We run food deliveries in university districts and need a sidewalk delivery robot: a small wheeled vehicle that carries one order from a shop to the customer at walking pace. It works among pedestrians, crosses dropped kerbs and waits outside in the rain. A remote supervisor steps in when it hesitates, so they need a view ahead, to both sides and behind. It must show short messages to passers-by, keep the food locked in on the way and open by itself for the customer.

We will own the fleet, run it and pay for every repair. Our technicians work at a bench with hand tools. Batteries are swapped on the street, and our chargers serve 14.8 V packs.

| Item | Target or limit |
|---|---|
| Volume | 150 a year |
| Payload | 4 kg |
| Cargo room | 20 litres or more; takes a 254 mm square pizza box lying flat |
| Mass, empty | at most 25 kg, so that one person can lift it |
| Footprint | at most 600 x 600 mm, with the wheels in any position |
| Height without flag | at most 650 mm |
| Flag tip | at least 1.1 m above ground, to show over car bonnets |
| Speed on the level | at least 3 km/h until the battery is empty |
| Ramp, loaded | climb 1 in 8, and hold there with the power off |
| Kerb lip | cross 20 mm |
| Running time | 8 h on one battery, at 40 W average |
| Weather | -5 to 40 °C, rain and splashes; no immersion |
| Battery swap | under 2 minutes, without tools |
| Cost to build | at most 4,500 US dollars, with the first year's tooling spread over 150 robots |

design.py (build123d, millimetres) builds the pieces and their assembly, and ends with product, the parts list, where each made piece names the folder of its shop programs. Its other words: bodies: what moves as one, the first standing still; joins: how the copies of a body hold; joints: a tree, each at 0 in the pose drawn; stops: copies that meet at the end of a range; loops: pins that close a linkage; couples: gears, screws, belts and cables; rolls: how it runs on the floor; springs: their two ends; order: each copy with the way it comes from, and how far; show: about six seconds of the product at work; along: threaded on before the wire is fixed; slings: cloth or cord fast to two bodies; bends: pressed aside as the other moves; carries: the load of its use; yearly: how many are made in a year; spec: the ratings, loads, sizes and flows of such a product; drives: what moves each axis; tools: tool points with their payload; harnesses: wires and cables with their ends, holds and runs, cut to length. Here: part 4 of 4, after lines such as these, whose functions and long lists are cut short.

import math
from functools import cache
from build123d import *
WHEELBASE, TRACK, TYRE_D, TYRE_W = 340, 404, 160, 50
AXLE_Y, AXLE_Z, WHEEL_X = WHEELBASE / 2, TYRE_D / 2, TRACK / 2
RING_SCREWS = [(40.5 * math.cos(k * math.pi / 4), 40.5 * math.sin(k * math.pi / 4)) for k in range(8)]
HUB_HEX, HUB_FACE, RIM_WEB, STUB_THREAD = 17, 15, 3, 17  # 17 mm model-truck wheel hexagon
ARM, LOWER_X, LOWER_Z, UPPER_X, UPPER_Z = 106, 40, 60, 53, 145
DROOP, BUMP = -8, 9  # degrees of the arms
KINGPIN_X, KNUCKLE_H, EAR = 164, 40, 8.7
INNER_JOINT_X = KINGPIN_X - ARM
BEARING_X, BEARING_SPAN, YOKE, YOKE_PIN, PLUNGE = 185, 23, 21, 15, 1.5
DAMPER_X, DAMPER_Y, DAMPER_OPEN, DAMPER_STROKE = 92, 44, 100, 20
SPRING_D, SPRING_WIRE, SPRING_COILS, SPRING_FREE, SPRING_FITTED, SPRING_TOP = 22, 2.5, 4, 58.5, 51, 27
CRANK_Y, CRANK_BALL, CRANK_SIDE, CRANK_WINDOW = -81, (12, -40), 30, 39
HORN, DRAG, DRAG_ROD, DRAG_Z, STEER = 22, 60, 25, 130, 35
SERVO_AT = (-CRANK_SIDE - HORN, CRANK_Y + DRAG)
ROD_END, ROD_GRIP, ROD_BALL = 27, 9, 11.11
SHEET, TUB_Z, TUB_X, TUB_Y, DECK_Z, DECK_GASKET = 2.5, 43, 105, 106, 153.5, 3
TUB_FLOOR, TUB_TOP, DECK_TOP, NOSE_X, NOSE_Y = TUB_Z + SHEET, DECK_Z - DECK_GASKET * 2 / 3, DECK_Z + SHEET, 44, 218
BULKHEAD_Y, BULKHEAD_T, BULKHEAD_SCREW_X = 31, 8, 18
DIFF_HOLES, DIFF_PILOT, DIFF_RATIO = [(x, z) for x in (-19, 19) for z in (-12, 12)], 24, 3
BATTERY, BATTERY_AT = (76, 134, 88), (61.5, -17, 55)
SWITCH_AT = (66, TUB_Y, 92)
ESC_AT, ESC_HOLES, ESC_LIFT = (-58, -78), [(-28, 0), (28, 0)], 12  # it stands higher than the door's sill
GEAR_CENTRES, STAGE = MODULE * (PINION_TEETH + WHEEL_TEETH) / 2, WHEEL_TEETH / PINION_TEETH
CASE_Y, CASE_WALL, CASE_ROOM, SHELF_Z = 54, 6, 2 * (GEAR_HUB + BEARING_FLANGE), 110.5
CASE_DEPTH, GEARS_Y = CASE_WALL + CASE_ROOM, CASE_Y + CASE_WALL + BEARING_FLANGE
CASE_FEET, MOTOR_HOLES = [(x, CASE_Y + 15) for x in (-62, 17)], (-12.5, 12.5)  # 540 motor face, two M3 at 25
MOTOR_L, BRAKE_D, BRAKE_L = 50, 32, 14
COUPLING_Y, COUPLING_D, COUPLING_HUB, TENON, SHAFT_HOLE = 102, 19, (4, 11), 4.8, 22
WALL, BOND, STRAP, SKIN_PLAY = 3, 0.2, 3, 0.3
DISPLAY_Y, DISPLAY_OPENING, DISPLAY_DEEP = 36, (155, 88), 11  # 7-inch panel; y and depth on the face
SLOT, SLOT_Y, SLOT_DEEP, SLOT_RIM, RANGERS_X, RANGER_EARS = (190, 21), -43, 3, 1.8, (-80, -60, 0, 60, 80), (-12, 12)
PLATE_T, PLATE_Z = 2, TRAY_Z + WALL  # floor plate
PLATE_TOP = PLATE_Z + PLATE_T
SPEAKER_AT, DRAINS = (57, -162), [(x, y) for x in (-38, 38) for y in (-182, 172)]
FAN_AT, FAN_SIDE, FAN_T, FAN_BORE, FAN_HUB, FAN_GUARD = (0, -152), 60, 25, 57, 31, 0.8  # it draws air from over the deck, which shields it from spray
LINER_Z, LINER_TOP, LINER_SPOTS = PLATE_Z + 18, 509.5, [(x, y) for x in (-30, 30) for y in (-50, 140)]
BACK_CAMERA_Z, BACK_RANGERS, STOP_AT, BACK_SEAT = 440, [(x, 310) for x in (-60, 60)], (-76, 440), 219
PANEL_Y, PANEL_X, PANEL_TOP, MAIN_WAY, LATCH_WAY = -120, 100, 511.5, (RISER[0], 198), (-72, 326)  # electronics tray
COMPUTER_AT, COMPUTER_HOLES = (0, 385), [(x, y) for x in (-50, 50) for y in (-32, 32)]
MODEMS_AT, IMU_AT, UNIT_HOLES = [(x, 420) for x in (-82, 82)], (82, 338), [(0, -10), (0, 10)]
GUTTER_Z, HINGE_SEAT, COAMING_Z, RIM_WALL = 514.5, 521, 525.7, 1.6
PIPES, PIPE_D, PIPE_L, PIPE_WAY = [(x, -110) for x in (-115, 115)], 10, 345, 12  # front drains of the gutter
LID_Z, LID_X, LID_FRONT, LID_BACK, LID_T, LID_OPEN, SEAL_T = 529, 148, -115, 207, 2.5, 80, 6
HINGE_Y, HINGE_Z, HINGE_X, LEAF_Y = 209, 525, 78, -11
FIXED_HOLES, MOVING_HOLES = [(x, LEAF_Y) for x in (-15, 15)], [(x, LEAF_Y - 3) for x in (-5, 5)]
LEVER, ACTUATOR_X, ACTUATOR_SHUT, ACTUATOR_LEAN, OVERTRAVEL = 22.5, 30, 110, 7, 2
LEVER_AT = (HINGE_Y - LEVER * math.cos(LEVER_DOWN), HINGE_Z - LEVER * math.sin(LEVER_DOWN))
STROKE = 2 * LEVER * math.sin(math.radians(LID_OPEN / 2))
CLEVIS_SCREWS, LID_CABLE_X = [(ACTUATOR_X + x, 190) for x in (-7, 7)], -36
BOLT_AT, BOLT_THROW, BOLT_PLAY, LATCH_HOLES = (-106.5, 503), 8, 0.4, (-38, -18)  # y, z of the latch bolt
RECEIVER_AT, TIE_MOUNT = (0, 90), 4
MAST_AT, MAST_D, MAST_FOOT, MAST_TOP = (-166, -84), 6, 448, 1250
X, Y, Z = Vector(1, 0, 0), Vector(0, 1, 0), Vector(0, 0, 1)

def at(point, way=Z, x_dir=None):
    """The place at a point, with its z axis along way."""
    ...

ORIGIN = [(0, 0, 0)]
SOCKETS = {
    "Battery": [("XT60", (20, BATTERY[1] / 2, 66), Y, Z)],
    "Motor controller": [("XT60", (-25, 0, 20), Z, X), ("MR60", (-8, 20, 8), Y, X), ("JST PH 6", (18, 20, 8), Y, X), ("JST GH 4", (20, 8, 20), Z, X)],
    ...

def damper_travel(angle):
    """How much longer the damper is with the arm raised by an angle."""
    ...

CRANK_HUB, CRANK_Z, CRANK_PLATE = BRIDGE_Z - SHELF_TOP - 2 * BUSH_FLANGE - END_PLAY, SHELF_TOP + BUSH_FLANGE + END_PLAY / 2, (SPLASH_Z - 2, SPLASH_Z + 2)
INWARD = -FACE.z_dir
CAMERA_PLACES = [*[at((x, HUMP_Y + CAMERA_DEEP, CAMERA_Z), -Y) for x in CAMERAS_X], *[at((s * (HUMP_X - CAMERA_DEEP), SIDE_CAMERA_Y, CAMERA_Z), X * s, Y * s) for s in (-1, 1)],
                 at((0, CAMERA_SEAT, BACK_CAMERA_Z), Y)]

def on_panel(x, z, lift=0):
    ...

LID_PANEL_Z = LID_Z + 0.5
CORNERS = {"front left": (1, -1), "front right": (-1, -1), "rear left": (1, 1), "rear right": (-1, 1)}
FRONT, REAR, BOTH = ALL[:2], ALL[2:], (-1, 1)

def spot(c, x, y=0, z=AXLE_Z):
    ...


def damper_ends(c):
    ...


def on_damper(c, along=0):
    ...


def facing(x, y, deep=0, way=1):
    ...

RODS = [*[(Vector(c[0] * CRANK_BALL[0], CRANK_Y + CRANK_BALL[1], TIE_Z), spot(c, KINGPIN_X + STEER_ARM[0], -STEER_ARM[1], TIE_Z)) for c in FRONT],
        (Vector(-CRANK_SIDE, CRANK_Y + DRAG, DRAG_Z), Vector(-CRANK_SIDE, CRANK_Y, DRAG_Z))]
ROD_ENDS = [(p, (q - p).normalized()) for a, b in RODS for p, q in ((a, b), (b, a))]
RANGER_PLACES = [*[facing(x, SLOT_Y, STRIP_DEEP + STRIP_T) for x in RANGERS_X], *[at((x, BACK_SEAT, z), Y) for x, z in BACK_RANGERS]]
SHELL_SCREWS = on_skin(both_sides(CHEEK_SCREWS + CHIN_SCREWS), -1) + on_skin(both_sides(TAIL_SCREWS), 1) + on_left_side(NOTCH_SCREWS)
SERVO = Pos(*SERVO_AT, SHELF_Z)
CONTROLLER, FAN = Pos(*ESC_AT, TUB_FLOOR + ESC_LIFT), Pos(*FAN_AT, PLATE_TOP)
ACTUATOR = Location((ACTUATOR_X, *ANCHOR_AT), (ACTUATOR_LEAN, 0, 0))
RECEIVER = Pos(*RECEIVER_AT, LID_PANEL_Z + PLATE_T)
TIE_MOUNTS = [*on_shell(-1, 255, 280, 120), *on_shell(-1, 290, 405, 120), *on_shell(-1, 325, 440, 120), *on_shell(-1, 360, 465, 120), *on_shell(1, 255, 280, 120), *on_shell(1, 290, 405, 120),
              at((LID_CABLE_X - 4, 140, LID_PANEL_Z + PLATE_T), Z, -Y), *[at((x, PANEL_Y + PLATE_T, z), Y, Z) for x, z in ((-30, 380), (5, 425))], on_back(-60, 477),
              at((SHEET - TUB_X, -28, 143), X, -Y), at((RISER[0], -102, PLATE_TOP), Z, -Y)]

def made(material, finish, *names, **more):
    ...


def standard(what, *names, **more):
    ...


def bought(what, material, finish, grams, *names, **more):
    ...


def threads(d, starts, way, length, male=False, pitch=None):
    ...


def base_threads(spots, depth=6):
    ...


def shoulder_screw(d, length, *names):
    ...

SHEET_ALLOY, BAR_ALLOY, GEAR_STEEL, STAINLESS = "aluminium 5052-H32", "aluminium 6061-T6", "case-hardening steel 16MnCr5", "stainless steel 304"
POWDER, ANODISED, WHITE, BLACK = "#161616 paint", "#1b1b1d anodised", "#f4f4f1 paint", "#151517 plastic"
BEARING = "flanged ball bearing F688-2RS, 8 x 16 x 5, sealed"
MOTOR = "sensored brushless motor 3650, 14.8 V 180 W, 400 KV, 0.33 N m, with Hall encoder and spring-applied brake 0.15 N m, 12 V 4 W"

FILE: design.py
DIFFERENTIAL = "bevel differential gearbox 3:1, sealed, with ball bearings and slotted outputs"
HALF_SHAFT = "half-shaft with two universal joints, 106 between centres, bores 8"
DAMPER = f"coil-over oil damper, {DAMPER_OPEN} between eyes, stroke {DAMPER_STROKE}, with slotted spring seat, travel packer and rubber bump stop"
SERVO_UNIT = "waterproof servo 40 x 20, 7.4 V, steel gears 300:1, 5 N m, with potentiometer"
ROD_END_UNIT = "female rod end M5, right-hand, bore 5, 5.3 kN"
MOUNT = "rubber buffer mount 20 x 15 M6, two studs 15 mm"
HINGE = "cast stainless hinge 39 x 20, polymer bushed"
# The actuator's screw is steep enough to run backward: 7 N at the lid's edge pushes the lid shut, and 11 N lifts it. Only the latch locks it.
# It has stroke to spare at both ends: the lid stops on its seal and on its check strap.
ACTUATOR_UNIT = "electric linear actuator 12 V 6 W, 250 N, 8 mm/s, stroke 40, back-drives at 125 N, with end switches and potentiometer"
PACK = "lithium-ion battery pack 14.8 V 24 Ah, 4S6P, with protection board, 20 A fuse and thermistor, XT60, pull loop"
LATCH = "solenoid bolt latch 12 V 5 W, stroke 8, spring return, with lid switch"
FAN_UNIT = "splash-proof brushless fan 60 x 60 x 25, ribbed corners, 12 V 1.8 W, 38 m3/h"

# Machine screws that go into metal without a lock nut get medium thread lock; those that touch plastics get a nylon patch instead.
PIECES = {
    **made(SHEET_ALLOY, POWDER, "Tub", "Front wall", "Back wall", "Deck", "Battery door", "Service cover", "Lower arm", "Mirrored lower arm", "Lid panel"),
    **made(SHEET_ALLOY, "aluminium", "Shelf", "Pivot bridge", "Floor plate", "Electronics tray", "Bead ring", "Hub cap"),
    **made(BAR_ALLOY, ANODISED, "Outer bulkhead", "Inner bulkhead", "Upper arm", "Arm hub", "Upright", "Hub carrier", "Knuckle", "Bellcrank"),
    **made(BAR_ALLOY, "aluminium", "Gear case", "Gear cover"),
    **made(GEAR_STEEL, "steel", "Motor pinion", "Layshaft", "Gear wheel"),
    **made("alloy steel 42CrMo4", "blackened steel", "Centre shaft"),
    **made("stainless steel 303", "stainless steel", "Gear spacer", "Stub axle"),
    **made(STAINLESS, "blackened steel", "Tie rod"),
    **made("spring steel", POWDER, "Spring"),
    **made("PA6-GF30", BLACK, "Rim"),
    **made("rubber NR", "black rubber", "Tyre"),
    **made("foam", "dark grey foam", "Tyre insert", "Battery pad", "Lid pad", "Lid seal", "Visor gasket", "Deck gasket", "Door gasket", "Cover gasket", "Face gasket", "Liner gasket"),
    **made("rubber EPDM", "black rubber", "Lower splash lip", "Upper splash lip"),
    **made("ABS", WHITE, "Left shell", "Right shell", "Chin", "Back panel"),
    **made("ASA", BLACK, "Lower tray"),
    **made("ASA", "#2b2d33 plastic", "Lid skin"),
    **made("PA12", BLACK, "Face panel", "Camera housing", "Sensor strip", "Mast socket", "Mast doubler", "Battery cradle", "Rim frame", "Lid clevis",
           "Left front pillar", "Right front pillar", "Left back pillar", "Right back pillar", "Light bracket", "Back strip", "Back rail", "Vent grille"),
    **made("PC", "clear", "Visor"),
    **made("acrylic", "clear", "Display window", "Sensor window", "Rangefinder window", "Camera window"),
    **made("acrylic", "#dfeeff plastic", "Light lens"),
    **made("HDPE", "#26262a plastic", "Liner"),
    **made("fabric", "#ff4a12 fabric", "Pennant"),
    **made("FR4", "green", "Power board", "Control board", "Light board"),
    **standard("ISO7380 M3x6", "Board screw", "Receiver screw", "Leaf screw", "Latch screw"),
    **standard("ISO7380 M3x8", "Controller screw", "Horn screw", "Lid screw"),
    **standard("ISO7380 M3x10", "Servo screw"),
    **standard("ISO7380 M3x12", "Cover screw", "Hinge screw"),
    **standard("ISO7380 M3x16", "Socket screw", "Unit screw"),
    **standard("ISO7380 M3x20", "Computer screw"),
    **standard("ISO7380 M4x10", "Floor screw", "Deck screw", "Shelf screw", "Liner screw", "Front rim screw", "Service screw", "Clevis screw", "Strap screw"),
    **standard("ISO4762 M3x10", "Motor screw"),
    **standard("ISO4762 M4x16", "Differential screw", "Back rim screw"),
    **standard("ISO4762 M4x30", "Bridge screw", "Fan screw"),
    **standard("ISO4762 M5x16", "Ball bolt"),
    **standard("ISO4762 M5x35", "Knuckle bolt"),
    **standard("ISO4026 M3x3", "Set screw"),
    **standard("ISO4026 M4x6", "Coupling screw"),
    **standard("TAPPING 2.2x6.5", "Rangefinder screw", "Camera screw", "Ring screw"),
    **standard("TAPPING 2.2x9.5", "Shell screw"),
    **standard("TAPPING 2.9x9.5", "Cradle screw", "Display screw", "Light screw", "Housing screw", "Visor screw", "Strip screw"),
    **standard("TAPPING 2.9x13", "Face screw", "Grille screw", "Stay screw"),
    **standard("NYLON M3", "Lid washer"),
    **standard("ISO10511 M3", "Pin nut", "Servo nut"),
    **standard("ISO10511 M4", "Foot nut"),
    **standard("ISO7040 M5", "Pivot nut", "Bellcrank nut"),
    **standard("ISO7040 M6", "Mount nut"),
    **standard("ISO7040 M8", "Wheel nut"),
    **standard("ISO4035 M5", "Jam nut"),
    **standard(f"ROD M5x{DRAG_ROD}", "Drag rod"),
    **standard("ISO2338 3x10", "Dowel"),
    **standard("INSERT M3x4", "Socket insert"),
    **standard("INSERT M4x8", "Rim insert", "Clevis insert", "Strap insert"),
    **standard("CLINCH M3", "Unit nut"),
    **standard("CLINCH M4", "Clinch nut", "Fan nut", "Strap nut"),
    **standard("STUD M4x16", "Foot stud"),
    **standard("STANDOFF M3x8", "Board standoff"),
    **standard("STANDOFF M3x11", "Lid standoff"),
    **standard("STANDOFF M4x18", "Liner standoff"),
    **shoulder_screw(4, 16, "Anchor pin", "Lever pin"),
    **shoulder_screw(6, 10, "Kingpin"),
    **shoulder_screw(6, 20, "Fork pivot"),
    **shoulder_screw(6, 25, "Bellcrank pivot"),
    **shoulder_screw(6, 60, "Foot pivot"),
    **shoulder_screw(6, 70, "Lower pivot"),
    **shoulder_screw(6, 80, "Upper pivot", "Damper pivot"),
    **bought("flanged plain bush 6 x 8 x 4, flange 12, plastic", "filled pa6 with solid lubricant", "dark grey plastic", 0.22, "Lower arm bush", "Upper arm bush"),
    **bought("flanged plain bush 6 x 8 x 8, flange 12, plastic", "filled pa6 with solid lubricant", "dark grey plastic", 0.35, "Carrier bush", "Kingpin bush", "Bellcrank bush"),
    **bought("aluminium spacer M6 x 8", "aluminium", ANODISED, 1.1, "Damper spacer"),
    **bought("aluminium spacer M5 x 20", "aluminium", ANODISED, 1.6, "Ball spacer"),
    **bought("aluminium spacer M4 x 20", "aluminium", ANODISED, 1.3, "Bridge spacer"),
    **bought("hexagon standoff M4 x 65", "aluminium", "aluminium", 5, "Shelf post", threads=threads(4, ORIGIN, Z, SHELF_Z - TUB_FLOOR)),
    **bought("hexagon standoff M3 x 12, male-female", STAINLESS, "stainless steel", 2.4, "Controller post", threads=threads(3, ORIGIN, Z, 7) + threads(3, [(0, 0, ESC_LIFT)], Z, 6, True)),
    **bought("knurled thumb screw M4 x 10", STAINLESS, "blackened steel", 7, "Thumb screw", threads=threads(4, ORIGIN, -Z, 10, True)),
    **bought("slotted spring pin ISO 8752 3 x 16, heavy duty, 6.32 kN", "spring steel", "oiled spring steel", 0.528, "Spring pin", flexible=True),
    **bought("parallel key DIN6885 A 3 x 3 x 10, steel C45", "steel C45", "bright steel", 0.66, "Key"),
    **bought("parallel key DIN6885 B 3 x 3 x 10, steel C45", "steel C45", "bright steel", 0.7, "Output key"),
    **bought("push-in rubber grommet for a 25 mm hole, bore 20, 2.5 mm panel", "rubber", "black rubber", 3, "Grommet", flexible=True),
    **bought("push-in rubber grommet for a 25 mm hole, bore 20, 2 mm panel", "rubber", "black rubber", 3, "Tray grommet", flexible=True),
    **bought("push-in rubber grommet for a 25 mm hole, bore 20, 5 mm panel", "rubber", "black rubber", 3.5, "Floor grommet", flexible=True),
    **bought(BEARING, "bearing steel", "steel", 3.2, "Gear bearing outer", "Wheel bearing outer"),
    **bought(BEARING, "bearing steel", "steel", 1.4, "Gear bearing inner", "Wheel bearing inner"),
    **bought(MOTOR, "aluminium", ANODISED, 165, "Motor stator", threads=threads(3, [(0, y, 0) for y in MOTOR_HOLES], -Z, 6)),
    **bought(MOTOR, "steel", "steel", 62, "Motor rotor"),
    **bought(MOTOR, "steel", "zinc steel", 65, "Brake body"),
    **bought(MOTOR, "steel", "blackened steel", 6, "Brake disc"),
    **bought("Oldham coupling hub 19, bore 8, tapped M4", "aluminium", ANODISED, 5, "Coupling hub", threads=threads(4, [(4, 0, sum(COUPLING_HUB) / 2)], X, COUPLING_D / 2 - 4)),
    **bought("Oldham coupling disc 19, 2.25 N m rated, 10 N m at most, offset 1 mm", "acetal (POM)", BLACK, 2, "Coupling disc"),
    **bought("closed-cell EPDM foam tube 22 x 32, 27 long", "foam", "black foam", 1.5, "Shaft sleeve"),
    **bought("closed-cell EPDM foam tube 32 x 44, 17 long", "foam", "black foam", 1.6, "Riser sleeve"),
    **bought("open-cell filter foam tube 60 x 80, 17 long, 20 ppi", "foam", "black foam", 1.1, "Air filter"),
    **bought("self-adhesive EPDM foam tape 3 x 2, 430 long", "foam", "black foam", 0.4, "Arch tape"),
    **bought("self-adhesive EPDM foam tape 3 x 2, 530 long", "foam", "black foam", 0.5, "Housing tape"),
    **bought("polyester webbing strap 10 x 1.2, 320 between eyelets, 2 kN", "fabric", "black fabric", 3, "Check strap"),
    **bought(FAN_UNIT, "PBT", BLACK, 37.7, "Fan frame"),
    **bought(FAN_UNIT, "PBT", BLACK, 26, "Fan rotor"),
    **bought("pressed steel finger guard for a 60 mm fan", "zinc steel", "zinc steel", 10, "Fan guard"),
    **bought(DIFFERENTIAL, "aluminium", ANODISED, 250, "Differential case",
             threads=[t for way in (Y, -Y) for t in threads(4, [Vector(x, 0, z) - way * BULKHEAD_Y for x, z in DIFF_HOLES], way, 10)]),
    **bought(DIFFERENTIAL, "steel", "blackened steel", 38, "Differential pinion"),
    **bought(DIFFERENTIAL, "steel", "blackened steel", 16, "Differential output"),
    **bought(HALF_SHAFT, "steel", "blackened steel", 14, "Inner yoke", "Outer yoke"),
    **bought(HALF_SHAFT, "steel", "blackened steel", 3, "Inner cross", "Outer cross"),
    **bought(HALF_SHAFT, "steel", "blackened steel", 45, "Half shaft"),
    **bought(DAMPER, "aluminium", ANODISED, 26, "Damper body"),
    **bought(DAMPER, "steel", "blackened steel", 14, "Damper rod"),
    **bought(DAMPER, "rubber", "black rubber", 0.8, "Bump stop"),
    **bought(DAMPER, "aluminium", ANODISED, 2.5, "Bump packer"),
    **bought(DAMPER, "aluminium", "#1c5c94 paint", 4, "Spring seat"),
    **bought(SERVO_UNIT, "aluminium", ANODISED, 72, "Servo case"),
    **bought(SERVO_UNIT, "steel", "steel", 3, "Servo output", threads=threads(3, [(0, 0, 12)], -Z, 7)),
    **bought("servo saver horn, 25 teeth, arm 22, with C spring", "aluminium", ANODISED, 12, "Servo horn", threads=threads(5, [(HORN, 0, 8)], Z, 7.5)),
    **bought(ROD_END_UNIT, "zinc steel", "blackened steel", 12.2, "Rod end", threads=threads(5, [(0, 0, -ROD_END)], Z, 11)),
    **bought(ROD_END_UNIT, "bearing steel", "chrome", 3.8, "Rod end ball"),
    **bought(MOUNT, "zinc steel", "blackened steel", 8, "Mount lower plate", "Mount upper plate", threads=threads(6, ORIGIN, -Z, 15, True)),
    **bought(MOUNT, "rubber", "black rubber", 3.9, "Mount rubber"),
    **bought(HINGE, STAINLESS, "stainless steel", 14, "Hinge fixed leaf", threads=threads(3, [(x, y, HINGE_SEAT - HINGE_Z) for x, y in FIXED_HOLES], Z, 4)),
    **bought(HINGE, STAINLESS, "stainless steel", 12, "Hinge moving leaf", threads=threads(3, [(x, y, LID_PANEL_Z - HINGE_Z) for x, y in MOVING_HOLES], -Z, 4)),
    **bought(ACTUATOR_UNIT, "aluminium", ANODISED, 68, "Actuator case"),
    **bought(ACTUATOR_UNIT, STAINLESS, "stainless steel", 16, "Actuator rod"),
    **bought(LATCH, "zinc steel", "zinc steel", 45, "Latch solenoid", threads=threads(3, [(x, PANEL_Y + PLATE_T + SHEET - BOLT_AT[0], 0) for x in LATCH_HOLES], Y, 4.5)),
    **bought(LATCH, STAINLESS, "stainless steel", 4, "Latch bolt"),
    **bought(PACK, "ABS", "#3b4a8c plastic", 2100, "Battery"),
    **bought(PACK, "fabric", "#ff4a12 fabric", 4, "Battery strap"),
    **bought("sealed toggle switch M12, on-off, 30 A 24 V DC", "PA6", BLACK, 30, "Main switch", threads=threads(12, ORIGIN, Z, 8, True, 1)),
    **bought("panel nut M12 x 1", STAINLESS, "blackened steel", 2, "Main switch nut", threads=threads(12, ORIGIN, Z, 3, pitch=1)),
    **bought("emergency stop button 16 mm, latching, 1 NC, 3 A, IP65", "PA6", "#c81e1e plastic", 22, "Stop button", threads=threads(16, ORIGIN, -Z, 12, True, 1)),
    **bought("panel nut M16 x 1", "PA6", BLACK, 1, "Stop button nut", threads=threads(16, ORIGIN, Z, 3, pitch=1)),
    **bought("brushless motor controller 8 to 30 V, 30 A, Hall inputs, CAN, electric brake", "aluminium", ANODISED, 110, "Motor controller", threads=base_threads(ESC_HOLES, 7)),
    **bought("Jetson TX2 computer module on a carrier with heat sink and fan, 12 V 15 W", "aluminium", "#3a3c40 paint", 320, "Computer"),
    **bought("4G modem with built-in antenna, USB, 5 V 2 W", "ABS", "#d8d8d8 plastic", 35, "Modem"),
    **bought("9-axis inertial unit, I2C, 5 V 0.1 W", "ABS", "#a02020 plastic", 12, "Inertial unit"),
    **bought("GNSS receiver with patch antenna, UART, 5 V 0.3 W", "ABS", BLACK, 32, "Satellite receiver", threads=base_threads(UNIT_HOLES)),
    **bought("7-inch LCD 1024 x 600 with driver, 5 V 2.5 W", "glass", "#8fb4d2 plastic", 230, "Display"),
    **bought("1080p USB board camera 32 x 32, M12 lens, 120 degrees, 5 V 0.8 W", "FR4", "#2a2c30 plastic", 16, "Camera"),
    **bought("single-beam laser rangefinder, I2C, 5 V 0.3 W", "ABS", "#30323a plastic", 5, "Rangefinder"),
    **bought("waterproof speaker 40 mm, 8 ohm 2 W", "steel", BLACK, 35, "Speaker"),
    **bought("insulated food bag 22 L, with hook-and-loop tape", "fabric", "#3a3a40 fabric", 280, "Inner bag"),
    **bought("self-adhesive cable tie mount 13 x 13", "PA6", BLACK, 0.3, "Tie mount"),
    **bought(f"rigid PVC pipe {PIPE_D} x 1, {PIPE_L} long", "PVC", BLACK, 14, "Drain pipe"),
    **bought("glass-fibre rod 6 x 802", "glass fibre", BLACK, 43, "Mast"),
    **bought("heat-shrink sleeve 6 x 36, adhesive lined", "PVC", "white plastic", 1, "Flag collar"),
}


# Bodies, joints and joins

def of(piece, *numbers):
    return [f"{piece}-{n}" for n in numbers]


def run_of(piece, count, lot=0):
    """Copies of a piece in lots of count: the first lot, the second and so on."""
    return of(piece, *range(lot * count + 1, (lot + 1) * count + 1))


def each(number, *pieces):
    return [f"{piece}-{number}" for piece in pieces]


def joined(names, other, how):
    return [[name, other, how] for name in names]


def joint(name, kind, on, moves, point, axis, span=None, **more):
    return {"name": name, "type": kind, "on": on, "moves": moves, "at": point, "axis": axis, **({"range": span} if span else {}), **more}


def loop(a, b, point, axis, **more):
    return {"between": [a, b], "at": point, "axis": axis, **more}


LOWER_ARMS = ["Lower arm-1", "Mirrored lower arm-1", "Mirrored lower arm-2", "Lower arm-2"]
CARRIERS = ["Upright-1", "Upright-2", "Hub carrier-1", "Hub carrier-2"]
HUBS = ["Knuckle-1", "Knuckle-2", *CARRIERS[2:]]
ROD_NAMES = ["Tie rod-1", "Tie rod-2", "Drag rod-1"]
RIGHT_MOUNTS, LEFT_MOUNTS = run_of("Tie mount", 12), run_of("Tie mount", 6, 2)
BACK_WINDOWS = ["Camera window-1", *run_of("Rangefinder window", 2)]

BODIES = {
    "chassis": ["Tub-1"],
    "centre shaft": [*each(1, "Centre shaft", "Gear wheel", "Output key", "Gear spacer"), *of("Gear bearing inner", 1, 3), *of("Differential pinion", 1, 2),
                     *run_of("Coupling hub", 4), *run_of("Coupling screw", 4), *run_of("Coupling disc", 2)],
    "layshaft": ["Layshaft-1", "Gear wheel-2", "Key-1", *of("Gear bearing inner", 2, 4)],
    "rotor": each(1, "Motor rotor", "Brake disc", "Motor pinion", "Set screw"),
    "horn": [*each(1, "Servo output", "Servo horn", "Horn screw"), "Rod end ball-5", "Ball bolt-3"],
    "drag link": ["Drag rod-1", *of("Rod end", 5, 6), *of("Jam nut", 5, 6)],
    "bellcrank": ["Bellcrank-1", *of("Bellcrank bush", 1, 2), *of("Rod end ball", 1, 3, 6), *of("Ball bolt", 1, 2, 4)],
    "lid": [*each(1, "Lid panel", "Lid skin", "Lid pad", "Lid seal", "Satellite receiver", "Lever pin"), "Pin nut-2", *run_of("Lid standoff", 8), *run_of("Lid screw", 8),
            *of("Hinge moving leaf", 1, 2), *run_of("Leaf screw", 4), *run_of("Lid washer", 8), "Lid clevis-1", *run_of("Clevis screw", 2),
            *run_of("Clevis insert", 2), "Strap nut-1", "Strap screw-2", *run_of("Receiver screw", 2), "Tie mount-19"],
    "actuator": ["Actuator case-1"],
    "actuator rod": ["Actuator rod-1"],
    "bolt": ["Latch bolt-1"],
    "fan": ["Fan rotor-1"],
}
JOINTS = [
    joint("drive", "hinge", "chassis", "centre shaft", (0, GEARS_Y, AXLE_Z), Y),
    joint("layshaft", "hinge", "chassis", "layshaft", (-GEAR_CENTRES, GEARS_Y, AXLE_Z), Y),
    joint("motor", "hinge", "chassis", "rotor", (-2 * GEAR_CENTRES, CASE_Y, AXLE_Z), Y),
    joint("fan", "hinge", "chassis", "fan", FAN.position + Z * FAN_T / 2, Z),
    joint("steering", "hinge", "chassis", "horn", (*SERVO_AT, SHELF_Z), Z, [-STEER, STEER]),
    joint("drag link", "ball", "horn", "drag link", RODS[2][0], Z, {"tilt": [-10, 10], "lean": [-10, 10], "turn": [-45, 45]}),
    joint("bellcrank", "hinge", "chassis", "bellcrank", (0, CRANK_Y, CRANK_PLATE[1]), Z, [-27, 27]),
    joint("latch", "slide", "chassis", "bolt", (0, *BOLT_AT), -X, [0, BOLT_THROW]),
    joint("lid", "hinge", "chassis", "lid", (0, HINGE_Y, HINGE_Z), -X, [0, LID_OPEN], after={"latch": BOLT_THROW}),
    joint("actuator swing", "hinge", "chassis", "actuator", ACTUATOR.position, X, [-5, 5]),
    joint("actuator", "slide", "actuator", "actuator rod", (ACTUATOR_X, *LEVER_AT), ACTUATOR.z_axis.direction, [0, STROKE], after={"latch": BOLT_THROW}),
]
LOOPS = [loop("drag link", "bellcrank", RODS[2][1], Z, type="ball"), loop("actuator rod", "lid", (ACTUATOR_X, *LEVER_AT), X)]
COUPLES = [{"follows": "layshaft", "drive": "drive", "ratio": -STAGE, "between": ["Layshaft-1", "Gear wheel-1"]},
           {"follows": "motor", "drive": "layshaft", "ratio": -STAGE, "between": ["Motor pinion-1", "Gear wheel-2"]}]
JOINS = [
    *joined(["Front wall-1", "Back wall-1"], "Tub-1", "weld"),
    *joined(of("Clinch nut", 1, 2), "Front wall-1", "press"), *joined(of("Clinch nut", 3, 4), "Back wall-1", "press"),
    *joined(run_of("Unit nut", 10), "Electronics tray-1", "press"), *joined(run_of("Fan nut", 4), "Floor plate-1", "press"), ["Strap nut-1", "Lid panel-1", "press"],
    ["Strap insert-1", "Rim frame-1", "press"], *joined(run_of("Clevis insert", 2), "Lid clevis-1", "press"),
    *joined(run_of("Clinch nut", 12)[4:], "Tub-1", "press"), *joined(run_of("Rim insert", 4), "Rim frame-1", "press"), *joined(run_of("Socket insert", 4), "Mast socket-1", "press"),
    *joined(run_of("Board standoff", 4), "Shelf-1", "press"), *joined(run_of("Board standoff", 10)[4:], "Electronics tray-1", "press"),
    *joined(run_of("Foot stud", 4) + run_of("Liner standoff", 8), "Floor plate-1", "press"), *joined(run_of("Lid standoff", 8), "Lid panel-1", "press"),
    *joined(of("Bellcrank bush", 1, 2), "Bellcrank-1", "press"),  # all bushes are sold oversize for an H7 seat, and drawn as pressed in
    # The dowels and the thin outer rings of all ball bearings sit in H7 seats with retaining compound.
    *joined(of("Gear bearing outer", 1, 2) + of("Dowel", 1, 2), "Gear case-1", "glue"), *joined(of("Gear bearing outer", 3, 4), "Gear cover-1", "glue"),
    *[[f"{side} {end} pillar-1", panel, "glue"] for side in ("Left", "Right") for end, middle in (("front", "Chin-1"), ("back", "Back panel-1")) for panel in (f"{side} shell-1", middle)],
    *[[f"{side} shell-1", middle, "glue"] for side in ("Left", "Right") for middle in each(1, "Chin", "Back panel")],  # cemented, sanded flush and painted over
    *joined(each(1, "Chin", "Light lens", "Left front pillar", "Right front pillar", "Face gasket"), "Light bracket-1", "glue"),  # the lens is bedded in sealant
    *joined(each(1, "Left front pillar", "Right front pillar"), "Face gasket-1", "glue"), *joined(each(1, "Back strip", "Back rail"), "Back panel-1", "glue"),
    *joined(["Lid seal-1", "Lid pad-1"], "Lid panel-1", "glue"), ["Lid pad-1", "Lid skin-1", "glue"],
    *joined(each(1, "Display window", "Sensor window"), "Face panel-1", "glue"),  # windows are bedded in elastic sealant
    *joined(each(1, "Visor gasket", "Arch tape", "Housing tape"), "Camera housing-1", "glue"), ["Cover gasket-1", "Service cover-1", "glue"],
    *joined(each(1, "Battery pad", "Door gasket"), "Battery door-1", "glue"), *joined(each(1, "Deck gasket", "Riser sleeve", "Air filter"), "Deck-1", "glue"),
    *joined(each(1, "Shaft sleeve", "Lower splash lip", "Upper splash lip"), "Front wall-1", "glue"), ["Shaft sleeve-2", "Back wall-1", "glue"],
    *joined([*RIGHT_MOUNTS, "Mast doubler-1"], "Right shell-1", "glue"), *joined(LEFT_MOUNTS, "Left shell-1", "glue"),
    *joined(["Liner gasket-1", *run_of("Drain pipe", 2)], "Rim frame-1", "glue"), *joined(BACK_WINDOWS, "Back panel-1", "glue"),
    ["Tie mount-19", "Lid panel-1", "glue"], *joined(of("Tie mount", 20, 21), "Electronics tray-1", "glue"),
    ["Tie mount-22", "Back panel-1", "glue"], ["Tie mount-23", "Tub-1", "glue"], ["Tie mount-24", "Floor plate-1", "glue"],
    ["Battery strap-1", "Battery-1", "glue"], ["Speaker-1", "Floor plate-1", "glue"], ["Inner bag-1", "Liner-1", "rests"],
    ["Mast-1", "Mast socket-1", "glue"], ["Flag collar-1", "Mast-1", "glue"], ["Pennant-1", "Mast-1", "glue"],
]
SPRINGS, STOPS = [], []

for k, (name, c) in enumerate(CORNERS.items()):
    n, steered, lift = k + 1, c in FRONT, -Y * c[0]
    arm, link, carrier, damper, rod, wheel = (f"{name} {part}" for part in ("lower arm", "upper arm", "carrier", "damper", "damper rod", "wheel"))
    output, inner, shaft, outer, tie = (f"{name} {part}" for part in ("output", "inner cross", "half shaft", "outer cross", "tie rod"))
    hub, (top, foot) = f"{name} knuckle" if steered else carrier, damper_ends(c)
    BODIES |= {
        arm: [LOWER_ARMS[k], *run_of("Lower arm bush", 2, k), *run_of("Pivot nut", 2, k), *each(n, "Foot pivot", "Damper pivot", "Damper spacer")],
        link: [*each(n, "Upper arm", "Arm hub"), *run_of("Upper arm bush", 4, k)],
        carrier: [CARRIERS[k], f"Fork pivot-{n}", *run_of("Carrier bush", 2, k), *run_of("Kingpin bush" if steered else "Wheel bearing outer", 2, k)],
        damper: [f"Damper body-{n}"], rod: each(n, "Damper rod", "Spring seat", "Bump packer", "Bump stop"),
        wheel: [*each(n, "Stub axle", "Rim", "Tyre", "Tyre insert", "Bead ring", "Hub cap", "Wheel nut", "Outer yoke"), f"Spring pin-{2 * n}", *run_of("Wheel bearing inner", 2, k),
                *run_of("Ring screw", len(RING_SCREWS), k)],
        output: [*each(n, "Differential output", "Inner yoke"), f"Spring pin-{2 * n - 1}"],
        inner: [f"Inner cross-{n}"], shaft: [f"Half shaft-{n}"], outer: [f"Outer cross-{n}"],
    }
    JOINTS += [
        joint(f"{name} suspension", "hinge", "chassis", arm, spot(c, LOWER_X, 0, LOWER_Z), lift, [DROOP, BUMP]),
        joint(carrier, "hinge", arm, carrier, spot(c, LOWER_X + ARM, 0, LOWER_Z), -lift, [DROOP, BUMP]),
        joint(link, "hinge", "chassis", link, spot(c, UPPER_X, 0, UPPER_Z), lift, [DROOP, BUMP]),
        joint(damper, "hinge", "chassis", damper, top, lift, [-3, 3]),
        joint(rod, "slide", damper, rod, foot, (foot - top).normalized(), [damper_travel(BUMP), damper_travel(DROOP)]),
    ]
    if steered:
        BODIES |= {hub: [*each(n, "Knuckle", "Ball spacer", "Knuckle bolt"), f"Rod end ball-{2 * n}", *run_of("Kingpin", 2, k), *run_of("Wheel bearing outer", 2, k)],
                   tie: [ROD_NAMES[k], *run_of("Rod end", 2, k), *run_of("Jam nut", 2, k)]}
        JOINTS += [joint(f"{name} kingpin", "hinge", carrier, hub, spot(c, KINGPIN_X), Z, [-30, 30]),
                   joint(tie, "ball", "bellcrank", tie, RODS[k][0], Z, {"tilt": [-10, 10], "lean": [-10, 10], "turn": [-40, 40]})]
        LOOPS.append(loop(tie, hub, RODS[k][1], Z, type="ball"))
        JOINS += joined(run_of("Kingpin bush", 2, k), CARRIERS[k], "press")
    JOINTS += [
        joint(wheel, "hinge", "chassis", output, spot(c, 30), X),
        joint(inner, "hinge", output, inner, spot(c, INNER_JOINT_X), Z, [-32, 32]),
        joint(shaft, "hinge", inner, shaft, spot(c, INNER_JOINT_X), Y, [-32, 32]),
        joint(outer, "hinge", shaft, outer, spot(c, KINGPIN_X), Y, [-32, 32]),
        joint(f"{name} outer yoke", "hinge", outer, wheel, spot(c, KINGPIN_X), Z, [-32, 32]),
    ]
    LOOPS += [loop(link, carrier, spot(c, UPPER_X + ARM, 0, UPPER_Z), Y), loop(rod, arm, foot, Y),
              *[loop(hub, wheel, spot(c, BEARING_X + x), X) for x in (0, BEARING_SPAN)]]
    # As in straight running; in a bend each differential lets its two wheels differ
    COUPLES.append({"follows": wheel, "drive": "drive", "ratio": 1 / DIFF_RATIO, "between": [f"Differential output-{n}", f"Differential pinion-{k // 2 + 1}"], "unit": True})
    SPRINGS.append({"copy": f"Spring-{n}", "from": [damper, on_damper(c, SPRING_TOP).position], "to": [rod, on_damper(c, SPRING_TOP + SPRING_FITTED).position]})
    STOPS += [{"joint": f"{name} suspension", "at": end, "between": each(n, "Damper body", piece)} for end, piece in ((DROOP, "Damper rod"), (BUMP, "Bump packer"))]
    JOINS += [*joined(run_of("Lower arm bush", 2, k), LOWER_ARMS[k], "press"), *joined(run_of("Upper arm bush", 4, k)[::2], f"Arm hub-{n}", "press"),
              *joined([f"Arm hub-{n}", *run_of("Upper arm bush", 4, k)[1::2]], f"Upper arm-{n}", "press"),
              *joined(run_of("Carrier bush", 2, k), CARRIERS[k], "press"), *joined(run_of("Wheel bearing outer", 2, k), HUBS[k], "glue"),
              [f"Spring pin-{2 * n - 1}", f"Inner yoke-{n}", "press"], [f"Spring pin-{2 * n}", f"Outer yoke-{n}", "press"],
              [f"Tyre-{n}", f"Rim-{n}", "glue"]]


# Order of assembly

def put(names, way=None, travel=30, **more):
    return {"put": [names] if isinstance(names, str) else names, **({"from": way, "travel": travel} if way is not None else {}), **more}


def group(name, steps, way=None, travel=30, **more):
    """Builds a sub-assembly aside, and puts it."""
    return [{"group": name, "steps": steps}, put("@" + name, way, travel, **more)]


def bearing(kind, number):
    return each(number, f"{kind} bearing outer", f"{kind} bearing inner")


def rod_steps(k):
    steps = [put(ROD_NAMES[k])]
    for n in (2 * k + 1, 2 * k + 2):
        steps += [put(f"Jam nut-{n}", -ROD_ENDS[n - 1][1]), put(each(n, "Rod end", "Rod end ball"), -ROD_ENDS[n - 1][1])]
    return steps


def corner_steps(k):
    (name, c), n = list(CORNERS.items())[k], k + 1
    side, end, first, second = X * c[0], Y * c[1], 2 * n - 1, 2 * n
    bearings = [put(bearing("Wheel", first), -side, 60), put(bearing("Wheel", second), side)]
    hub = [put(f"Kingpin bush-{first}", path=[Z * 12, side * 30]), put(f"Kingpin bush-{second}", path=[Z * -12, side * 30]),
           *group(f"{name} knuckle", [put(HUBS[k]), *bearings], side, 50), put(f"Kingpin-{first}", -Z), put(f"Kingpin-{second}", Z, 70)] if c in FRONT else bearings
    link_bushes, down, across = run_of("Upper arm bush", 4, k), on_damper(c).z_axis.direction, on_damper(c).x_axis.direction
    return [
        put(each(n, "Inner yoke", "Inner cross", "Half shaft", "Outer cross", "Outer yoke"), side), put(f"Spring pin-{first}", Z),
        *group(f"{name} carrier", [put(CARRIERS[k]), put(f"Carrier bush-{first}", -end), put(f"Carrier bush-{second}", end), *hub], side, 60),
        put(f"Stub axle-{n}", side, 40), put(f"Spring pin-{second}", -Z, 40),
        *group(f"{name} lower arm", [put(LOWER_ARMS[k]), put(f"Lower arm bush-{first}", -end), put(f"Lower arm bush-{second}", end)], -Z, 90),
        put(f"Lower pivot-{n}", end, 90), put(f"Foot pivot-{n}", end, 80), put(f"Pivot nut-{first}", -end),
        *group(f"{name} upper arm", [put(f"Upper arm-{n}"), put(f"Arm hub-{n}", -end, 50), put(link_bushes[:2], -end), put(link_bushes[2:], end)], Z),
        put(f"Fork pivot-{n}", -Y * c[0], 40),
        *group(f"{name} damper", [put(each(n, "Damper body", "Damper rod", "Bump packer", "Bump stop")), put(f"Spring-{n}", down, 90),
                                  put(f"Spring seat-{n}", path=[down * -3.3, across * -25], aside=dict.fromkeys(each(n, "Bump packer", "Bump stop"), down * -4)),
                                  put(f"Damper pivot-{n}", end, 100), put(f"Damper spacer-{n}", -end, 90)], end, 90),
        put(f"Pivot nut-{second}", -end), put(f"Upper pivot-{n}", end, 100),
    ]


def axle_steps(k):
    n, end = k + 1, Y * BOTH[k]
    steps = [put([*each(n, "Differential case", "Differential pinion"), *run_of("Differential output", 2, k)]),
             put(f"Inner bulkhead-{n}", -end, 50), put(run_of("Differential screw", 4, 2 * k), -end),
             put(f"Outer bulkhead-{n}", end), put(run_of("Differential screw", 4, 2 * k + 1), end), *corner_steps(2 * k), *corner_steps(2 * k + 1),
             put(f"Coupling hub-{n + 2}", -end), put(f"Coupling screw-{n + 2}", Z), put(f"Coupling disc-{n}", -end)]
    return [put(f"Shaft sleeve-{n}", end, 40), *group(("front axle", "rear axle")[k], steps, end, 130), put(run_of("Floor screw", 4, k), -Z)]


def wheel_steps(k):
    (name, c), n = list(CORNERS.items())[k], k + 1
    side = X * c[0]
    tyre = group(f"{name} tyre", [put(f"Tyre-{n}"), put(f"Tyre insert-{n}", side, 60)], side, 60)
    ring = [put(f"Bead ring-{n}", side), put(run_of("Ring screw", len(RING_SCREWS), k), side)]
    return [*group(f"{name} wheel", [put(f"Rim-{n}"), *tyre, *ring], side, 70), put(f"Hub cap-{n}", side), put(f"Wheel nut-{n}", side)]


def camera_steps(k):
    back = -CAMERA_PLACES[k].z_axis.direction
    return [put(f"Camera-{k + 1}", path=[back * 20, Z * -60] if k < 5 else [back * 30, Z * 120]), put(run_of("Camera screw", 2, k), path=[back * 12, Z * -60] if k < 5 else [back * 30, Z * 120])]


def ranger_steps(k):
    back = -RANGER_PLACES[k].z_axis.direction
    return [put(f"Rangefinder-{k + 1}", back), put(run_of("Rangefinder screw", 2, k), back)]


GEARBOX = [
    put("Gear case-1"), put(bearing("Gear", 1), Y, 40), put(bearing("Gear", 2), Y, 40),
    *group("motor", [put(each(1, "Motor stator", "Motor rotor", "Brake body", "Brake disc")), put("Motor pinion-1", Y), put("Set screw-1", -X)], -Y), put(of("Motor screw", 1, 2), Y, 40),
    *group("layshaft", [put("Layshaft-1"), put("Key-1", -X), put("Gear wheel-2", -Y)], Y, 40),
    *group("centre shaft", [put("Centre shaft-1"), put("Gear spacer-1", Y, 60), put("Output key-1", X), put("Gear wheel-1", Y, 50)], Y, 210),
    put(of("Dowel", 1, 2), Y), *group("gear cover", [put("Gear cover-1"), put(bearing("Gear", 3), -Y), put(bearing("Gear", 4), -Y)], Y, 40), put(run_of("Cover screw", 4), Y),
    put("Coupling hub-1", -Y), put("Coupling hub-2", Y), put(of("Coupling screw", 1, 2), X),
]
CHASSIS = [
    put("Tub-1"), put(run_of("Clinch nut", 4, 1), path=[X * -10, Z * 100]), put(run_of("Clinch nut", 4, 2), path=[X * 10, Z * 100]),
    *group("front wall", [put("Front wall-1"), put(of("Clinch nut", 1, 2), -Z)], -Y),
    *group("back wall", [put("Back wall-1"), put(of("Clinch nut", 3, 4), -Z)], Y),
    *group("gearbox", GEARBOX, Z, 130), put(of("Floor screw", 9, 10), -Z),
    put("Main switch-1", path=[Y * -30, Z * 100]), put("Main switch nut-1", Y), put("Tie mount-23", path=[X * 10, Z * 40]),
    *group("controller", [put("Motor controller-1"), put(run_of("Controller post", 2), -Z)], Z, 130), put(of("Controller screw", 1, 2), -Z),
    put("Battery cradle-1", Z, 130), put(of("Cradle screw", 1, 2), -Z),
    put(of("Shelf post", 1, 2), Z, 130), put(of("Floor screw", 11, 12), -Z),
    *group("shelf", [put("Shelf-1"), put(run_of("Board standoff", 4), -Z), put(each(1, "Servo case", "Servo output"), -Z), put(run_of("Servo screw", 4), Z),
                     put(run_of("Servo nut", 4), -Z, 40), put("Servo horn-1", Z), put("Horn screw-1", Z)], Z, 90),
    put(run_of("Shelf screw", 2), Z, 60), put("Power board-1", Z, 50), put(run_of("Board screw", 4), Z, 50), put("Lower splash lip-1", path=[Y * 4, Z * 80]),
    *group("bellcrank", [put("Bellcrank-1"), put("Bellcrank bush-1", -Z), put("Bellcrank bush-2", Z), *group("left tie rod", rod_steps(0), -Z), put("Ball bolt-1", -Z),
                         *group("right tie rod", rod_steps(1), -Z), put("Ball bolt-2", -Z)], path=[Y * -10, Z * 70]),
    put(run_of("Bridge spacer", 2), Z, 60), put("Pivot bridge-1", Z), put("Bellcrank pivot-1", Z, 60), put("Bellcrank nut-1", path=[Z * -12, X * -45, Z * 80]),
    put(run_of("Bridge screw", 2), Z, 60), put("Upper splash lip-1", path=[Y * 2, Z * 50]), *group("drag link", rod_steps(2), Z, 40), put(of("Ball bolt", 3, 4), Z, 40),
    *axle_steps(0), put(of("Ball spacer", 1, 2), Y), put(of("Knuckle bolt", 1, 2), Z, 50), *axle_steps(1),
    *group("deck", [put("Deck-1"), put("Grommet-1", Z), put(each(1, "Riser sleeve", "Air filter"), Z), put("Deck gasket-1", -Z, 120),
                    *[put(each(n, "Mount lower plate", "Mount rubber", "Mount upper plate"), Z) for n in (1, 2, 3, 4)],
                    put(run_of("Mount nut", 4), -Z)], Z, 130),
    put(run_of("Deck screw", 12), Z), *[step for k in range(4) for step in wheel_steps(k)],
]
BARE_SHELL = [  # bonded, sanded flush and painted before anything is fitted to it
    put("Chin-1"), put("Light bracket-1", Y), put(each(1, "Left front pillar", "Right front pillar"), Y), put("Left shell-1", X, 70), put("Right shell-1", -X, 70), put("Mast doubler-1", X),
    put("Left back pillar-1", path=[Y * -40, Z * 360]), put("Right back pillar-1", path=[Y * -40, Z * 360]),
    *group("back", [put("Back panel-1"), put(each(1, "Back strip", "Back rail"), -Y)], Y, 60),
    *[put(f"Shell screw-{n}", place.z_axis.direction) for n, place in enumerate(SHELL_SCREWS, 1)],
]
SHELL = [
    *group("painted shell", BARE_SHELL), put("Light lens-1", -INWARD), put("Light board-1", INWARD), put(of("Light screw", 1, 2), INWARD), put(RIGHT_MOUNTS, X), put(LEFT_MOUNTS, -X),
    put(["Tie mount-22", *BACK_WINDOWS], -Y), *camera_steps(5), *ranger_steps(5), *ranger_steps(6), put("Stop button-1", Y, 40), put("Stop button nut-1", -Y),
    *group("mast socket", [put("Mast socket-1"), put(run_of("Socket insert", 4), X)], -X), put(run_of("Socket screw", 4), path=[X * 40, Z * 100]),
]
LID_PANEL = [
    put("Lid panel-1"), put(run_of("Lid standoff", 8), -Z), put("Strap nut-1", Z), put("Satellite receiver-1", Z), put(run_of("Receiver screw", 2), -Z),
    *group("clevis", [put("Lid clevis-1"), put(run_of("Clevis insert", 2), Z)], -Z), put(run_of("Clevis screw", 2), Z), put("Lid seal-1", -Z, 50), put(["Lid pad-1", "Tie mount-19"], Z),
]

TOP = [  # built and set on the bench, where every joint is in reach, and lowered into the body as one
    put("Rim frame-1"), put(of("Rim insert", 1, 2), -Y), put(of("Rim insert", 3, 4), Y), put("Strap insert-1", -Z), put("Liner gasket-1", -Z),
    *[put(each(n, "Hinge fixed leaf", "Hinge moving leaf"), Z) for n in (1, 2)], put(run_of("Hinge screw", 4), -Z),
    put(each(1, "Latch solenoid", "Latch bolt"), -Z), put(of("Latch screw", 1, 2), -Y),
    *group("lid panel", LID_PANEL, Z, 45, aside={"Latch bolt-1": X * -BOLT_THROW}), put(run_of("Leaf screw", 4), Z),
    put(each(1, "Actuator case", "Actuator rod"), -Z), put("Lever pin-1", -X), put("Pin nut-2", path=[X * 8, Z * -30]),
    put("Check strap-1", -Z, 150), put(run_of("Strap screw", 2), -Z), put(run_of("Drain pipe", 2), -Z),
]
BODY = [
    put("Lower tray-1", Z),
    *group("floor", [put("Floor plate-1"), put(run_of("Foot stud", 4) + run_of("Liner standoff", 8) + run_of("Fan nut", 4), -Z), put(["Speaker-1", "Tie mount-24"], Z),
                     put(each(1, "Fan frame", "Fan rotor"), Z), put("Fan guard-1", Z), put(run_of("Fan screw", 4), Z, 40)], Z, 60),
    put("Floor grommet-1", Z),
    *group("electronics", [put("Electronics tray-1"), put(run_of("Board standoff", 10)[4:] + run_of("Unit nut", 10), Y), put(run_of("Tray grommet", 2), -Y), put(of("Tie mount", 20, 21), Y),
                           put("Control board-1", -Y), put(run_of("Board screw", 10)[4:], -Y),
                           put(["Computer-1", "Modem-1", "Modem-2", "Inertial unit-1"], -Y), put(run_of("Computer screw", 4) + run_of("Unit screw", 6), -Y)], Z, 60),
    put(run_of("Mount nut", 4, 1), path=[Z * 16, Y * -45, Z * 360]), *group("shell", SHELL, Z, 360), put(run_of("Foot nut", 4), Z, 380),
    put("Liner-1", Z, 360), put(run_of("Liner screw", 4), Z, 360), put("Inner bag-1", Z, 360),
    *group("top", TOP, Z, 370), put(of("Front rim screw", 1, 2), -Y), put(of("Back rim screw", 1, 2), Y), put("Stay screw-1", Z),
    put("Anchor pin-1", path=[X * -26, Z * -40, Y * 60]), put("Pin nut-1", path=[X * 8, Z * -40, X * -20, Y * 60]), put("Vent grille-1", Y), put(run_of("Grille screw", 2), Y),
    put("Lid skin-1", Z), put(run_of("Lid washer", 8), Z), put(run_of("Lid screw", 8), Z),
    *group("cameras", [put("Camera housing-1"), *[step for k in range(5) for step in camera_steps(k)], put("Arch tape-1", Z, 80), put("Visor gasket-1", path=[Z * 14, Y * -90]), put("Housing tape-1", -Z, 70)],
           path=[Z * 2, Y * -130]),
    put(of("Housing screw", 1, 2), Z, 70), put("Visor-1", Z, 90), put(run_of("Visor screw", 3), Z), put("Face gasket-1", -INWARD),
    *group("face", [put("Face panel-1"), put(each(1, "Display window", "Sensor window"), INWARD), put("Display-1", INWARD), put(run_of("Display screw", 4), INWARD), put("Sensor strip-1", INWARD),
                    put(run_of("Strip screw", 2), -INWARD), *[step for k in range(5) for step in ranger_steps(k)]], -Y, 60),
    put(run_of("Face screw", 4), -INWARD),
    *group("service cover", [put("Service cover-1"), put("Cover gasket-1", X)], -X, 20), put(run_of("Service screw", 4), -X, 20),
    put(each(1, "Battery", "Battery strap"), X, 100), *group("door", [put("Battery door-1"), put(each(1, "Battery pad", "Door gasket"), -X)], X, 20), put(run_of("Thumb screw", 4), X, 20),
    *group("flag", [put("Mast-1"), put("Flag collar-1", Z, 230), put("Pennant-1", Z, 200)], Z, 100),
]


# Wiring
#
# Rails
#   14.8 V  battery (12 to 16.8 V) with its own 20 A fuse, main switch, 20 A fuse on the power board; 19.5 A at most, in AWG12
#   drive   14.8 V behind the relay, precharged from the stop rail; 14 A to the motor controller at peak torque
#   7.4 V   step-down converter on the drive rail, behind a 3 A fuse; 3 A to the servo
#   12 V    5 A converter for 9 to 36 V on the power board, between fuses of 7.5 and 5 A; 3.1 A up to the body, 4 A with brake, lid and latch at once;
#           on the control board a 4 A fuse for the computer, and resettable ones of 0.5 A for the fan and 0.2 A for the light
#   stop    12 V behind a 1.5 A resettable fuse and the stop button; 1.4 A at most to relay coil, brake coil, lid bridge and latch
#   5 V     converter on the control board; 1 A to speaker and sensors, these behind three resettable fuses of 0.5 A; 3.3 V is made from it
# Loads
#   motor and its Hall encoder   motor controller, the service brake: Motor phases, Hall lead; commands over Drive bus, Chassis harness and Body harness;
#                                it reports the drive rail's voltage, which shows a welded relay
#   spring-applied brake         released from the stop rail while the controller says run: Brake lead
#   steering servo               pulses from the controller: Body harness, Chassis harness, Servo lead
#   lid actuator, potentiometer  H-bridge and analogue input of the control board: Actuator lead; it shuts the lid with a third of its force
#   latch, lid switch            low-side switch and input of the control board: Latch lead
#   stop button                  cuts the stop rail, and so all four drives, and the brake falls in: Stop lead, Body harness, Chassis harness; the watchdog drops relay and brake too
#   rangefinders                 a channel each of the control board's I2C switch: Rangefinder leads
#   intake fan                   runs whenever the robot is on; at 15 m3/h the 28 W of the nose warm its air by 6 K: Fan lead
#   computer and its fan         12 V and serial line: Computer lead; it feeds cameras and modems over screened USB cables, and the display over its flat cable

def socket(copy, place, number=0, **more):
    plug, mouth, out, row = SOCKETS[copy.rsplit("-", 1)[0]][number]
    mouth = place * at(mouth, out, row)
    return {"on": copy, "by": plug, "at": mouth.position, "out": mouth.z_axis.direction, "row": mouth.x_axis.direction, **more}


def header(name, number, **more):
    return {"board": f"{name} board-1", "ref": f"J{number}", **more}


def terminal(copy, by, point, out, **more):
    return {"on": copy, "by": by, "at": point, "out": out, **more}


def harness(name, after, first, second, way, lift=1.5, cover=None):
    """One run between two ends. The way has free lengths, points and tie mounts, over which it lies by lift."""
    mounts = {stop: TIE_MOUNTS[int(stop.split("-")[1]) - 1] * Pos(0, 0, TIE_MOUNT + lift) for stop in way if isinstance(stop, str)}
    return {"name": name, "after": after, "ends": {"a": first, "b": second},
            "holds": {mount: {"tie": mount, "at": place.position, "along": place.x_axis.direction} for mount, place in mounts.items()},
            "runs": [{"via": ["a", *way, "b"], **({"cover": cover} if cover else {})}]}


def lead(name, after, first, second, way, nets, size, amps, cover=None):
    """Wires from pin to like pin; nets are written as "net colour", and "-" skips a pin."""
    wires = [[net.split()[0], f"a.{pin}", f"b.{pin}", f"{size} {net.split()[1]}", amps] for pin, net in enumerate(nets.split(", "), 1) if net != "-"]
    return {**harness(name, after, first, second, way, 2.8 if len(wires) > 6 else 1.5, cover), "wires": wires}


def usb(name, after, first, second, way, amps):
    return {**harness(name, after, first, second, way), "cables": [{"kind": "USB 2.0 cable, screened twisted pair", "d": 2.8, "from": "a", "to": "b", "amps": amps}]}


def along_shell(row, length):
    first, second, third = run_of("Tie mount", 3, row)
    return [first, length, second, length, third]


COMPUTER = on_panel(*COMPUTER_AT)
MOTOR_END, LABEL = Vector(-2 * GEAR_CENTRES, CASE_Y - MOTOR_L, AXLE_Z), "printed label"
IN_CHASSIS, IN_BODY, IN_SHELL = "Board screw-1", "Mount nut-5", "Foot nut-1"


def bus(channel, supply):
    return f"{supply} red, SCL{channel} yellow, SDA{channel} green, GND black"


def port(number):
    return socket("Computer-1", COMPUTER, number, keyed=LABEL)


def control(number):
    return header("Control", number, keyed=LABEL)


def parting(other, out):
    """Half of the plug pair behind the service cover. With it undone and the four nuts under the deck off, the body lifts away whole."""
    return {"by": "Micro-Fit 2x4", "at": (-92, -58, 136), "out": out, "row": Z, "mates": other}


MAIN_NETS = "+12V red, STOP orange, CANH yellow, SERVO white, GND black, RUN blue, CANL green, VSENSE violet"
HARNESSES = [
    {"name": "Battery lead", "after": IN_CHASSIS,
     "ends": {"battery": socket("Battery-1", Pos(*BATTERY_AT), keyed="pins"), "board": header("Power", 1, keyed="sleeves"),
              **{name: terminal("Main switch-1", "flag 6.3", Vector(SWITCH_AT) + (x, -SHEET - 18, 0), -Y) for name, x in (("in", 8), ("out", -8))}},
     "runs": [["in", 105, (86, 66, 96), (92, 88, 112), "battery"], ["battery", 100, (70, 92, 136), (50, 88, 138), "board"], ["board", 70, (46, 70, 116), (52, 62, 100), "out"]],
     "wires": [["BAT", "battery.2", "in.1", "AWG12 silicone red", 19.5], ["VIN", "out.1", "board.2", "AWG12 silicone red", 19.5], ["GND", "battery.1", "board.1", "AWG12 silicone black", 19.5]]},
    lead("Drive supply", IN_CHASSIS, header("Power", 2), socket("Motor controller-1", CONTROLLER), [100, (-78, -55, 128)], "GND black, VDRIVE red", "AWG12 silicone", 14),
    lead("Motor phases", "Controller screw-1", socket("Motor controller-1", CONTROLLER, 1), terminal("Motor stator-1", "lead", MOTOR_END - Z * 21.5, -Y, row=X, pitch=4.2), [50],
         "U blue, V yellow, W orange", "2.5 mm2 silicone", 14),
    lead("Hall lead", "Controller screw-1", socket("Motor controller-1", CONTROLLER, 2), terminal("Motor stator-1", "lead", MOTOR_END + (13.5, 0, -21.5), -Y, row=X, pitch=1.1), [65, (-42, -28, 66)],
         "HALL_GND black, HALL_C orange, HALL_B white, HALL_A green, MOTOR_NTC blue, HALL_5V red", "AWG28", 0.05),
    lead("Drive bus", IN_CHASSIS, header("Power", 5), socket("Motor controller-1", CONTROLLER, 3), [130, (-67, -5, 138), (-67, -45, 125), (-47, -66, 102)],
         "-, CANH yellow, CANL green, -", "AWG26", 0.05, "twisted"),
    lead("Servo lead", IN_CHASSIS, header("Power", 4), terminal("Servo case-1", "lead", SERVO.position + (-30, 0, -25), -X, row=Y, pitch=1.6),
         [105, (-93, 6, 140), (-96.5, -19, 122), (-96.5, -21, 98)], "SERVO white, +7V4 red, GND black", "AWG22", 3),
    lead("Brake lead", IN_CHASSIS, header("Power", 6), terminal("Brake body-1", "lead", MOTOR_END + (-BRAKE_D / 2, -10, 0), -X, row=Z, pitch=1.6),
         [125, (-98, 22, 147), (-99, -6, 125), (-97, -8, 95)], "STOP red, COIL blue", "AWG24", 0.35),
    lead("Chassis harness", "Ball bolt-3", header("Power", 3), parting("Body harness.a", Y), [75, (-66, 4, 146), (-88, -8, 145), "Tie mount-23", 25], MAIN_NETS, "AWG20", 4, "ties"),
    lead("Body harness", IN_BODY, parting("Chassis harness.b", -Y), header("Control", 1),
         [120, (-88, -86, 134), (-72, -91, 135), (-59, -80, 146), (-56, -76, 162), (-56, -82, 179), "Tie mount-24", 100, (-56, -120, 193), (-56, -160, 212)], MAIN_NETS, "AWG20", 4, "ties"),
    lead("Computer lead", IN_BODY, control(2), port(8), [75, (-38, -152, 310)], "+12V_HOST red, GND black, HOST_TX yellow, HOST_RX green", "AWG22", 2.2),
    {"name": "Display cable", "after": IN_BODY, "ends": {"a": port(9), "b": socket("Display-1", facing(0, DISPLAY_Y, DISPLAY_DEEP))}, "runs": [["a", 125, (0, -178, 315), "b"]],
     "cables": [{"kind": "FFC 20-way 0.5 pitch", "from": "a", "to": "b", "amps": 0.5}]},
    *[usb(f"Camera lead {k + 1}", IN_BODY, port(k), socket(f"Camera-{k + 1}", place, keyed=LABEL), [125 if k < 3 else 140, (0.7 * place.position.X, -172, 450)], 0.2)
      for k, place in enumerate(CAMERA_PLACES[:5])],
    *[usb(f"Modem lead {k + 1}", IN_BODY, port(6 + k), socket(f"Modem-{k + 1}", on_panel(*p)), [35], 0.4) for k, p in enumerate(MODEMS_AT)],
    *[lead(f"Rangefinder lead {k + 1}", IN_BODY, control(3 + k), socket(f"Rangefinder-{k + 1}", RANGER_PLACES[k], keyed=LABEL), [128, (0.95 * x, -180, 258)], bus(k + 1, "+5V_FRONT"), "AWG28", 0.06)
      for k, x in enumerate(RANGERS_X)],
    lead("Inertial lead", IN_BODY, control(10), socket("Inertial unit-1", on_panel(*IMU_AT)), [70, (77, -152, 317)], bus(9, "+5V_FRONT"), "AWG28", 0.03),
    lead("Speaker lead", IN_BODY, control(16), terminal("Speaker-1", "lead", (*SPEAKER_AT, PLATE_TOP + 16), Z, row=X, pitch=3), [90, (36, -166, 222)], "SPK_P red, SPK_N black", "AWG26", 0.5),
    lead("Fan lead", IN_BODY, control(17), terminal("Fan frame-1", "lead", FAN.position + (-FAN_SIDE / 2, -12, FAN_T - 2), -X, row=Y, pitch=1.3), [85, (-43, -165, 204), (-42, -166, 220), (-26, -160, 229)],
         "+12V_FAN red, GND black, -", "AWG26", 0.15),
    lead("Light lead", IN_SHELL, control(15), header("Light", 1), [105, (46, -178, 236)], "+12V_LIGHT>+12V red, LIGHT>GND black", "AWG26", 0.1),
    lead("Latch lead", IN_BODY, control(14), socket("Latch solenoid-1", Pos(0, *BOLT_AT)),
         [140, (-70, -150, 312), (LATCH_WAY[0], PANEL_Y, LATCH_WAY[1]), (-40, -109, 345), "Tie mount-20", 60, "Tie mount-21", 120, (5, -110, 460)], "GND black, LID_SHUT white, STOP red, LATCH blue", "AWG26", 0.4),
    *[lead(f"Rangefinder lead {n}", IN_SHELL, control(2 + n), socket(f"Rangefinder-{n}", RANGER_PLACES[n - 1]),
           [115, (115 * s, -150, 246), *along_shell(row, 113), 175, (145 * s, 178, 290), (115 * s, 203, 300), (75 * s, 194, 310)], bus(n, "+5V_BACK"), "AWG28", 0.06)
      for n, s, row in ((6, -1, 0), (7, 1, 4))],
    lead("Stop lead", IN_SHELL, control(12), terminal("Stop button-1", "solder", (STOP_AT[0], BACK_SEAT - 14, STOP_AT[1]), -Y, row=Z, pitch=3),
         [120, (-115, -150, 264), *along_shell(1, 126), 160, (-145, 178, 425), (-115, 203, 432), (-88, 192, 438)], "+12V_STOP red, -, STOP orange", "AWG24", 1.4),
    usb("Camera lead 6", IN_SHELL, port(5), socket("Camera-6", CAMERA_PLACES[5]),
        [190, (-75, -165, 375), (-125, -150, 325), *along_shell(2, 126), 240, (-145, 178, 458), (-112, 202, 462), (-60, 194, 460), (-20, 186, 452)], 0.2),
    lead("Actuator lead", IN_SHELL, control(13), socket("Actuator case-1", ACTUATOR, after="Anchor pin-1"), [120, (115, -150, 266), *along_shell(5, 126), 185, (145, 178, 420), (115, 203, 422)],
         "LID_A red, LID_B black, POT_TOP yellow, LID_POS violet, GND orange", "AWG26 flex", 0.5),
    lead("Lid harness", IN_SHELL, control(11), socket("Satellite receiver-1", RECEIVER, after="Stay screw-1"),
         [150, (-115, -150, 300), *along_shell(3, 124), 165, (-144, 178, 476), (-108, 208, 477), "Tie mount-22", 180, (-20, 208, 478), (-18, 195, 500), (-28, 191, 522), (LID_CABLE_X, 182, 535), "Tie mount-19", 70, (-46, 100, 536)],
         "+5V_LID red, GNSS_RX yellow, GNSS_TX green, GND black", "AWG28 flex", 0.06, "braid"),
]

WHEELS = [f"{name} wheel" for name in CORNERS]

product = {
    "name": "Sidewalk delivery robot",
    "yearly": 150,
    "pieces": PIECES,
    "bodies": BODIES,
    "joins": JOINS,
    "joints": JOINTS,
    "loops": LOOPS,
    "couples": COUPLES,
    "springs": SPRINGS,
    "stops": STOPS,
    "bends": [*[[lip, "Bellcrank-1"] for lip in each(1, "Lower splash lip", "Upper splash lip")], *[each(n, "Bump stop", "Damper body") for n in (1, 2, 3, 4)]],
    "slings": [["Check strap-1", "chassis", "lid"]],
    "rolls": {"along": -Y, "wheels": [[wheel, f"Tyre-{k + 1}"] for k, wheel in enumerate(WHEELS)], "driven_by": "rear left wheel"},
    "drives": [
        {"joint": "drive", "by": each(1, "Motor stator", "Motor rotor"), "rated": 1.5, "peak": 4, "speed": 2340, "brake": True},  # 3.9 km/h; the brake holds 75 N at the tyres
        {"joint": "steering", "by": each(1, "Servo case", "Servo output"), "rated": 1.7, "peak": 5, "speed": 120},
        {"joint": "lid", "by": each(1, "Actuator case", "Actuator rod"), "rated": 3, "peak": 4.2, "speed": 20},  # 250 N on the lever at either end of its swing
        {"joint": "latch", "by": each(1, "Latch solenoid", "Latch bolt"), "rated": 3, "peak": 5, "speed": 80},
    ],
    "tools": [{"on": "Liner-1", "at": (0, 45, LINER_Z + WALL), "payload_kg": 4}],
    "carries": [{"on": ["Liner-1"], "newtons": 40}],
    "harnesses": HARNESSES,
    "order": CHASSIS + BODY,
    "show": [
        {"light": True, "seconds": 0.3},
        {"move": {"drive": 1080}, "seconds": 1.5},
        {"move": {"steering": STEER}, "seconds": 0.4},
        {"move": {"steering": -STEER}, "seconds": 0.7},
        {"move": {"steering": 0}, "seconds": 0.4},
        {"move": {"latch": BOLT_THROW}, "seconds": 0.3},
        {"move": {"lid": LID_OPEN}, "seconds": 4},
    ],
    "spec": {"size": [TRACK + 2 * (HUB_FACE + STUB_THREAD), WHEELBASE + TYRE_D, MAST_TOP], "grams": 20500, "volts": 14.8, "watts": 40, "run_hours": 8, "use": "outdoor", "celsius": [-5, 40]},
}
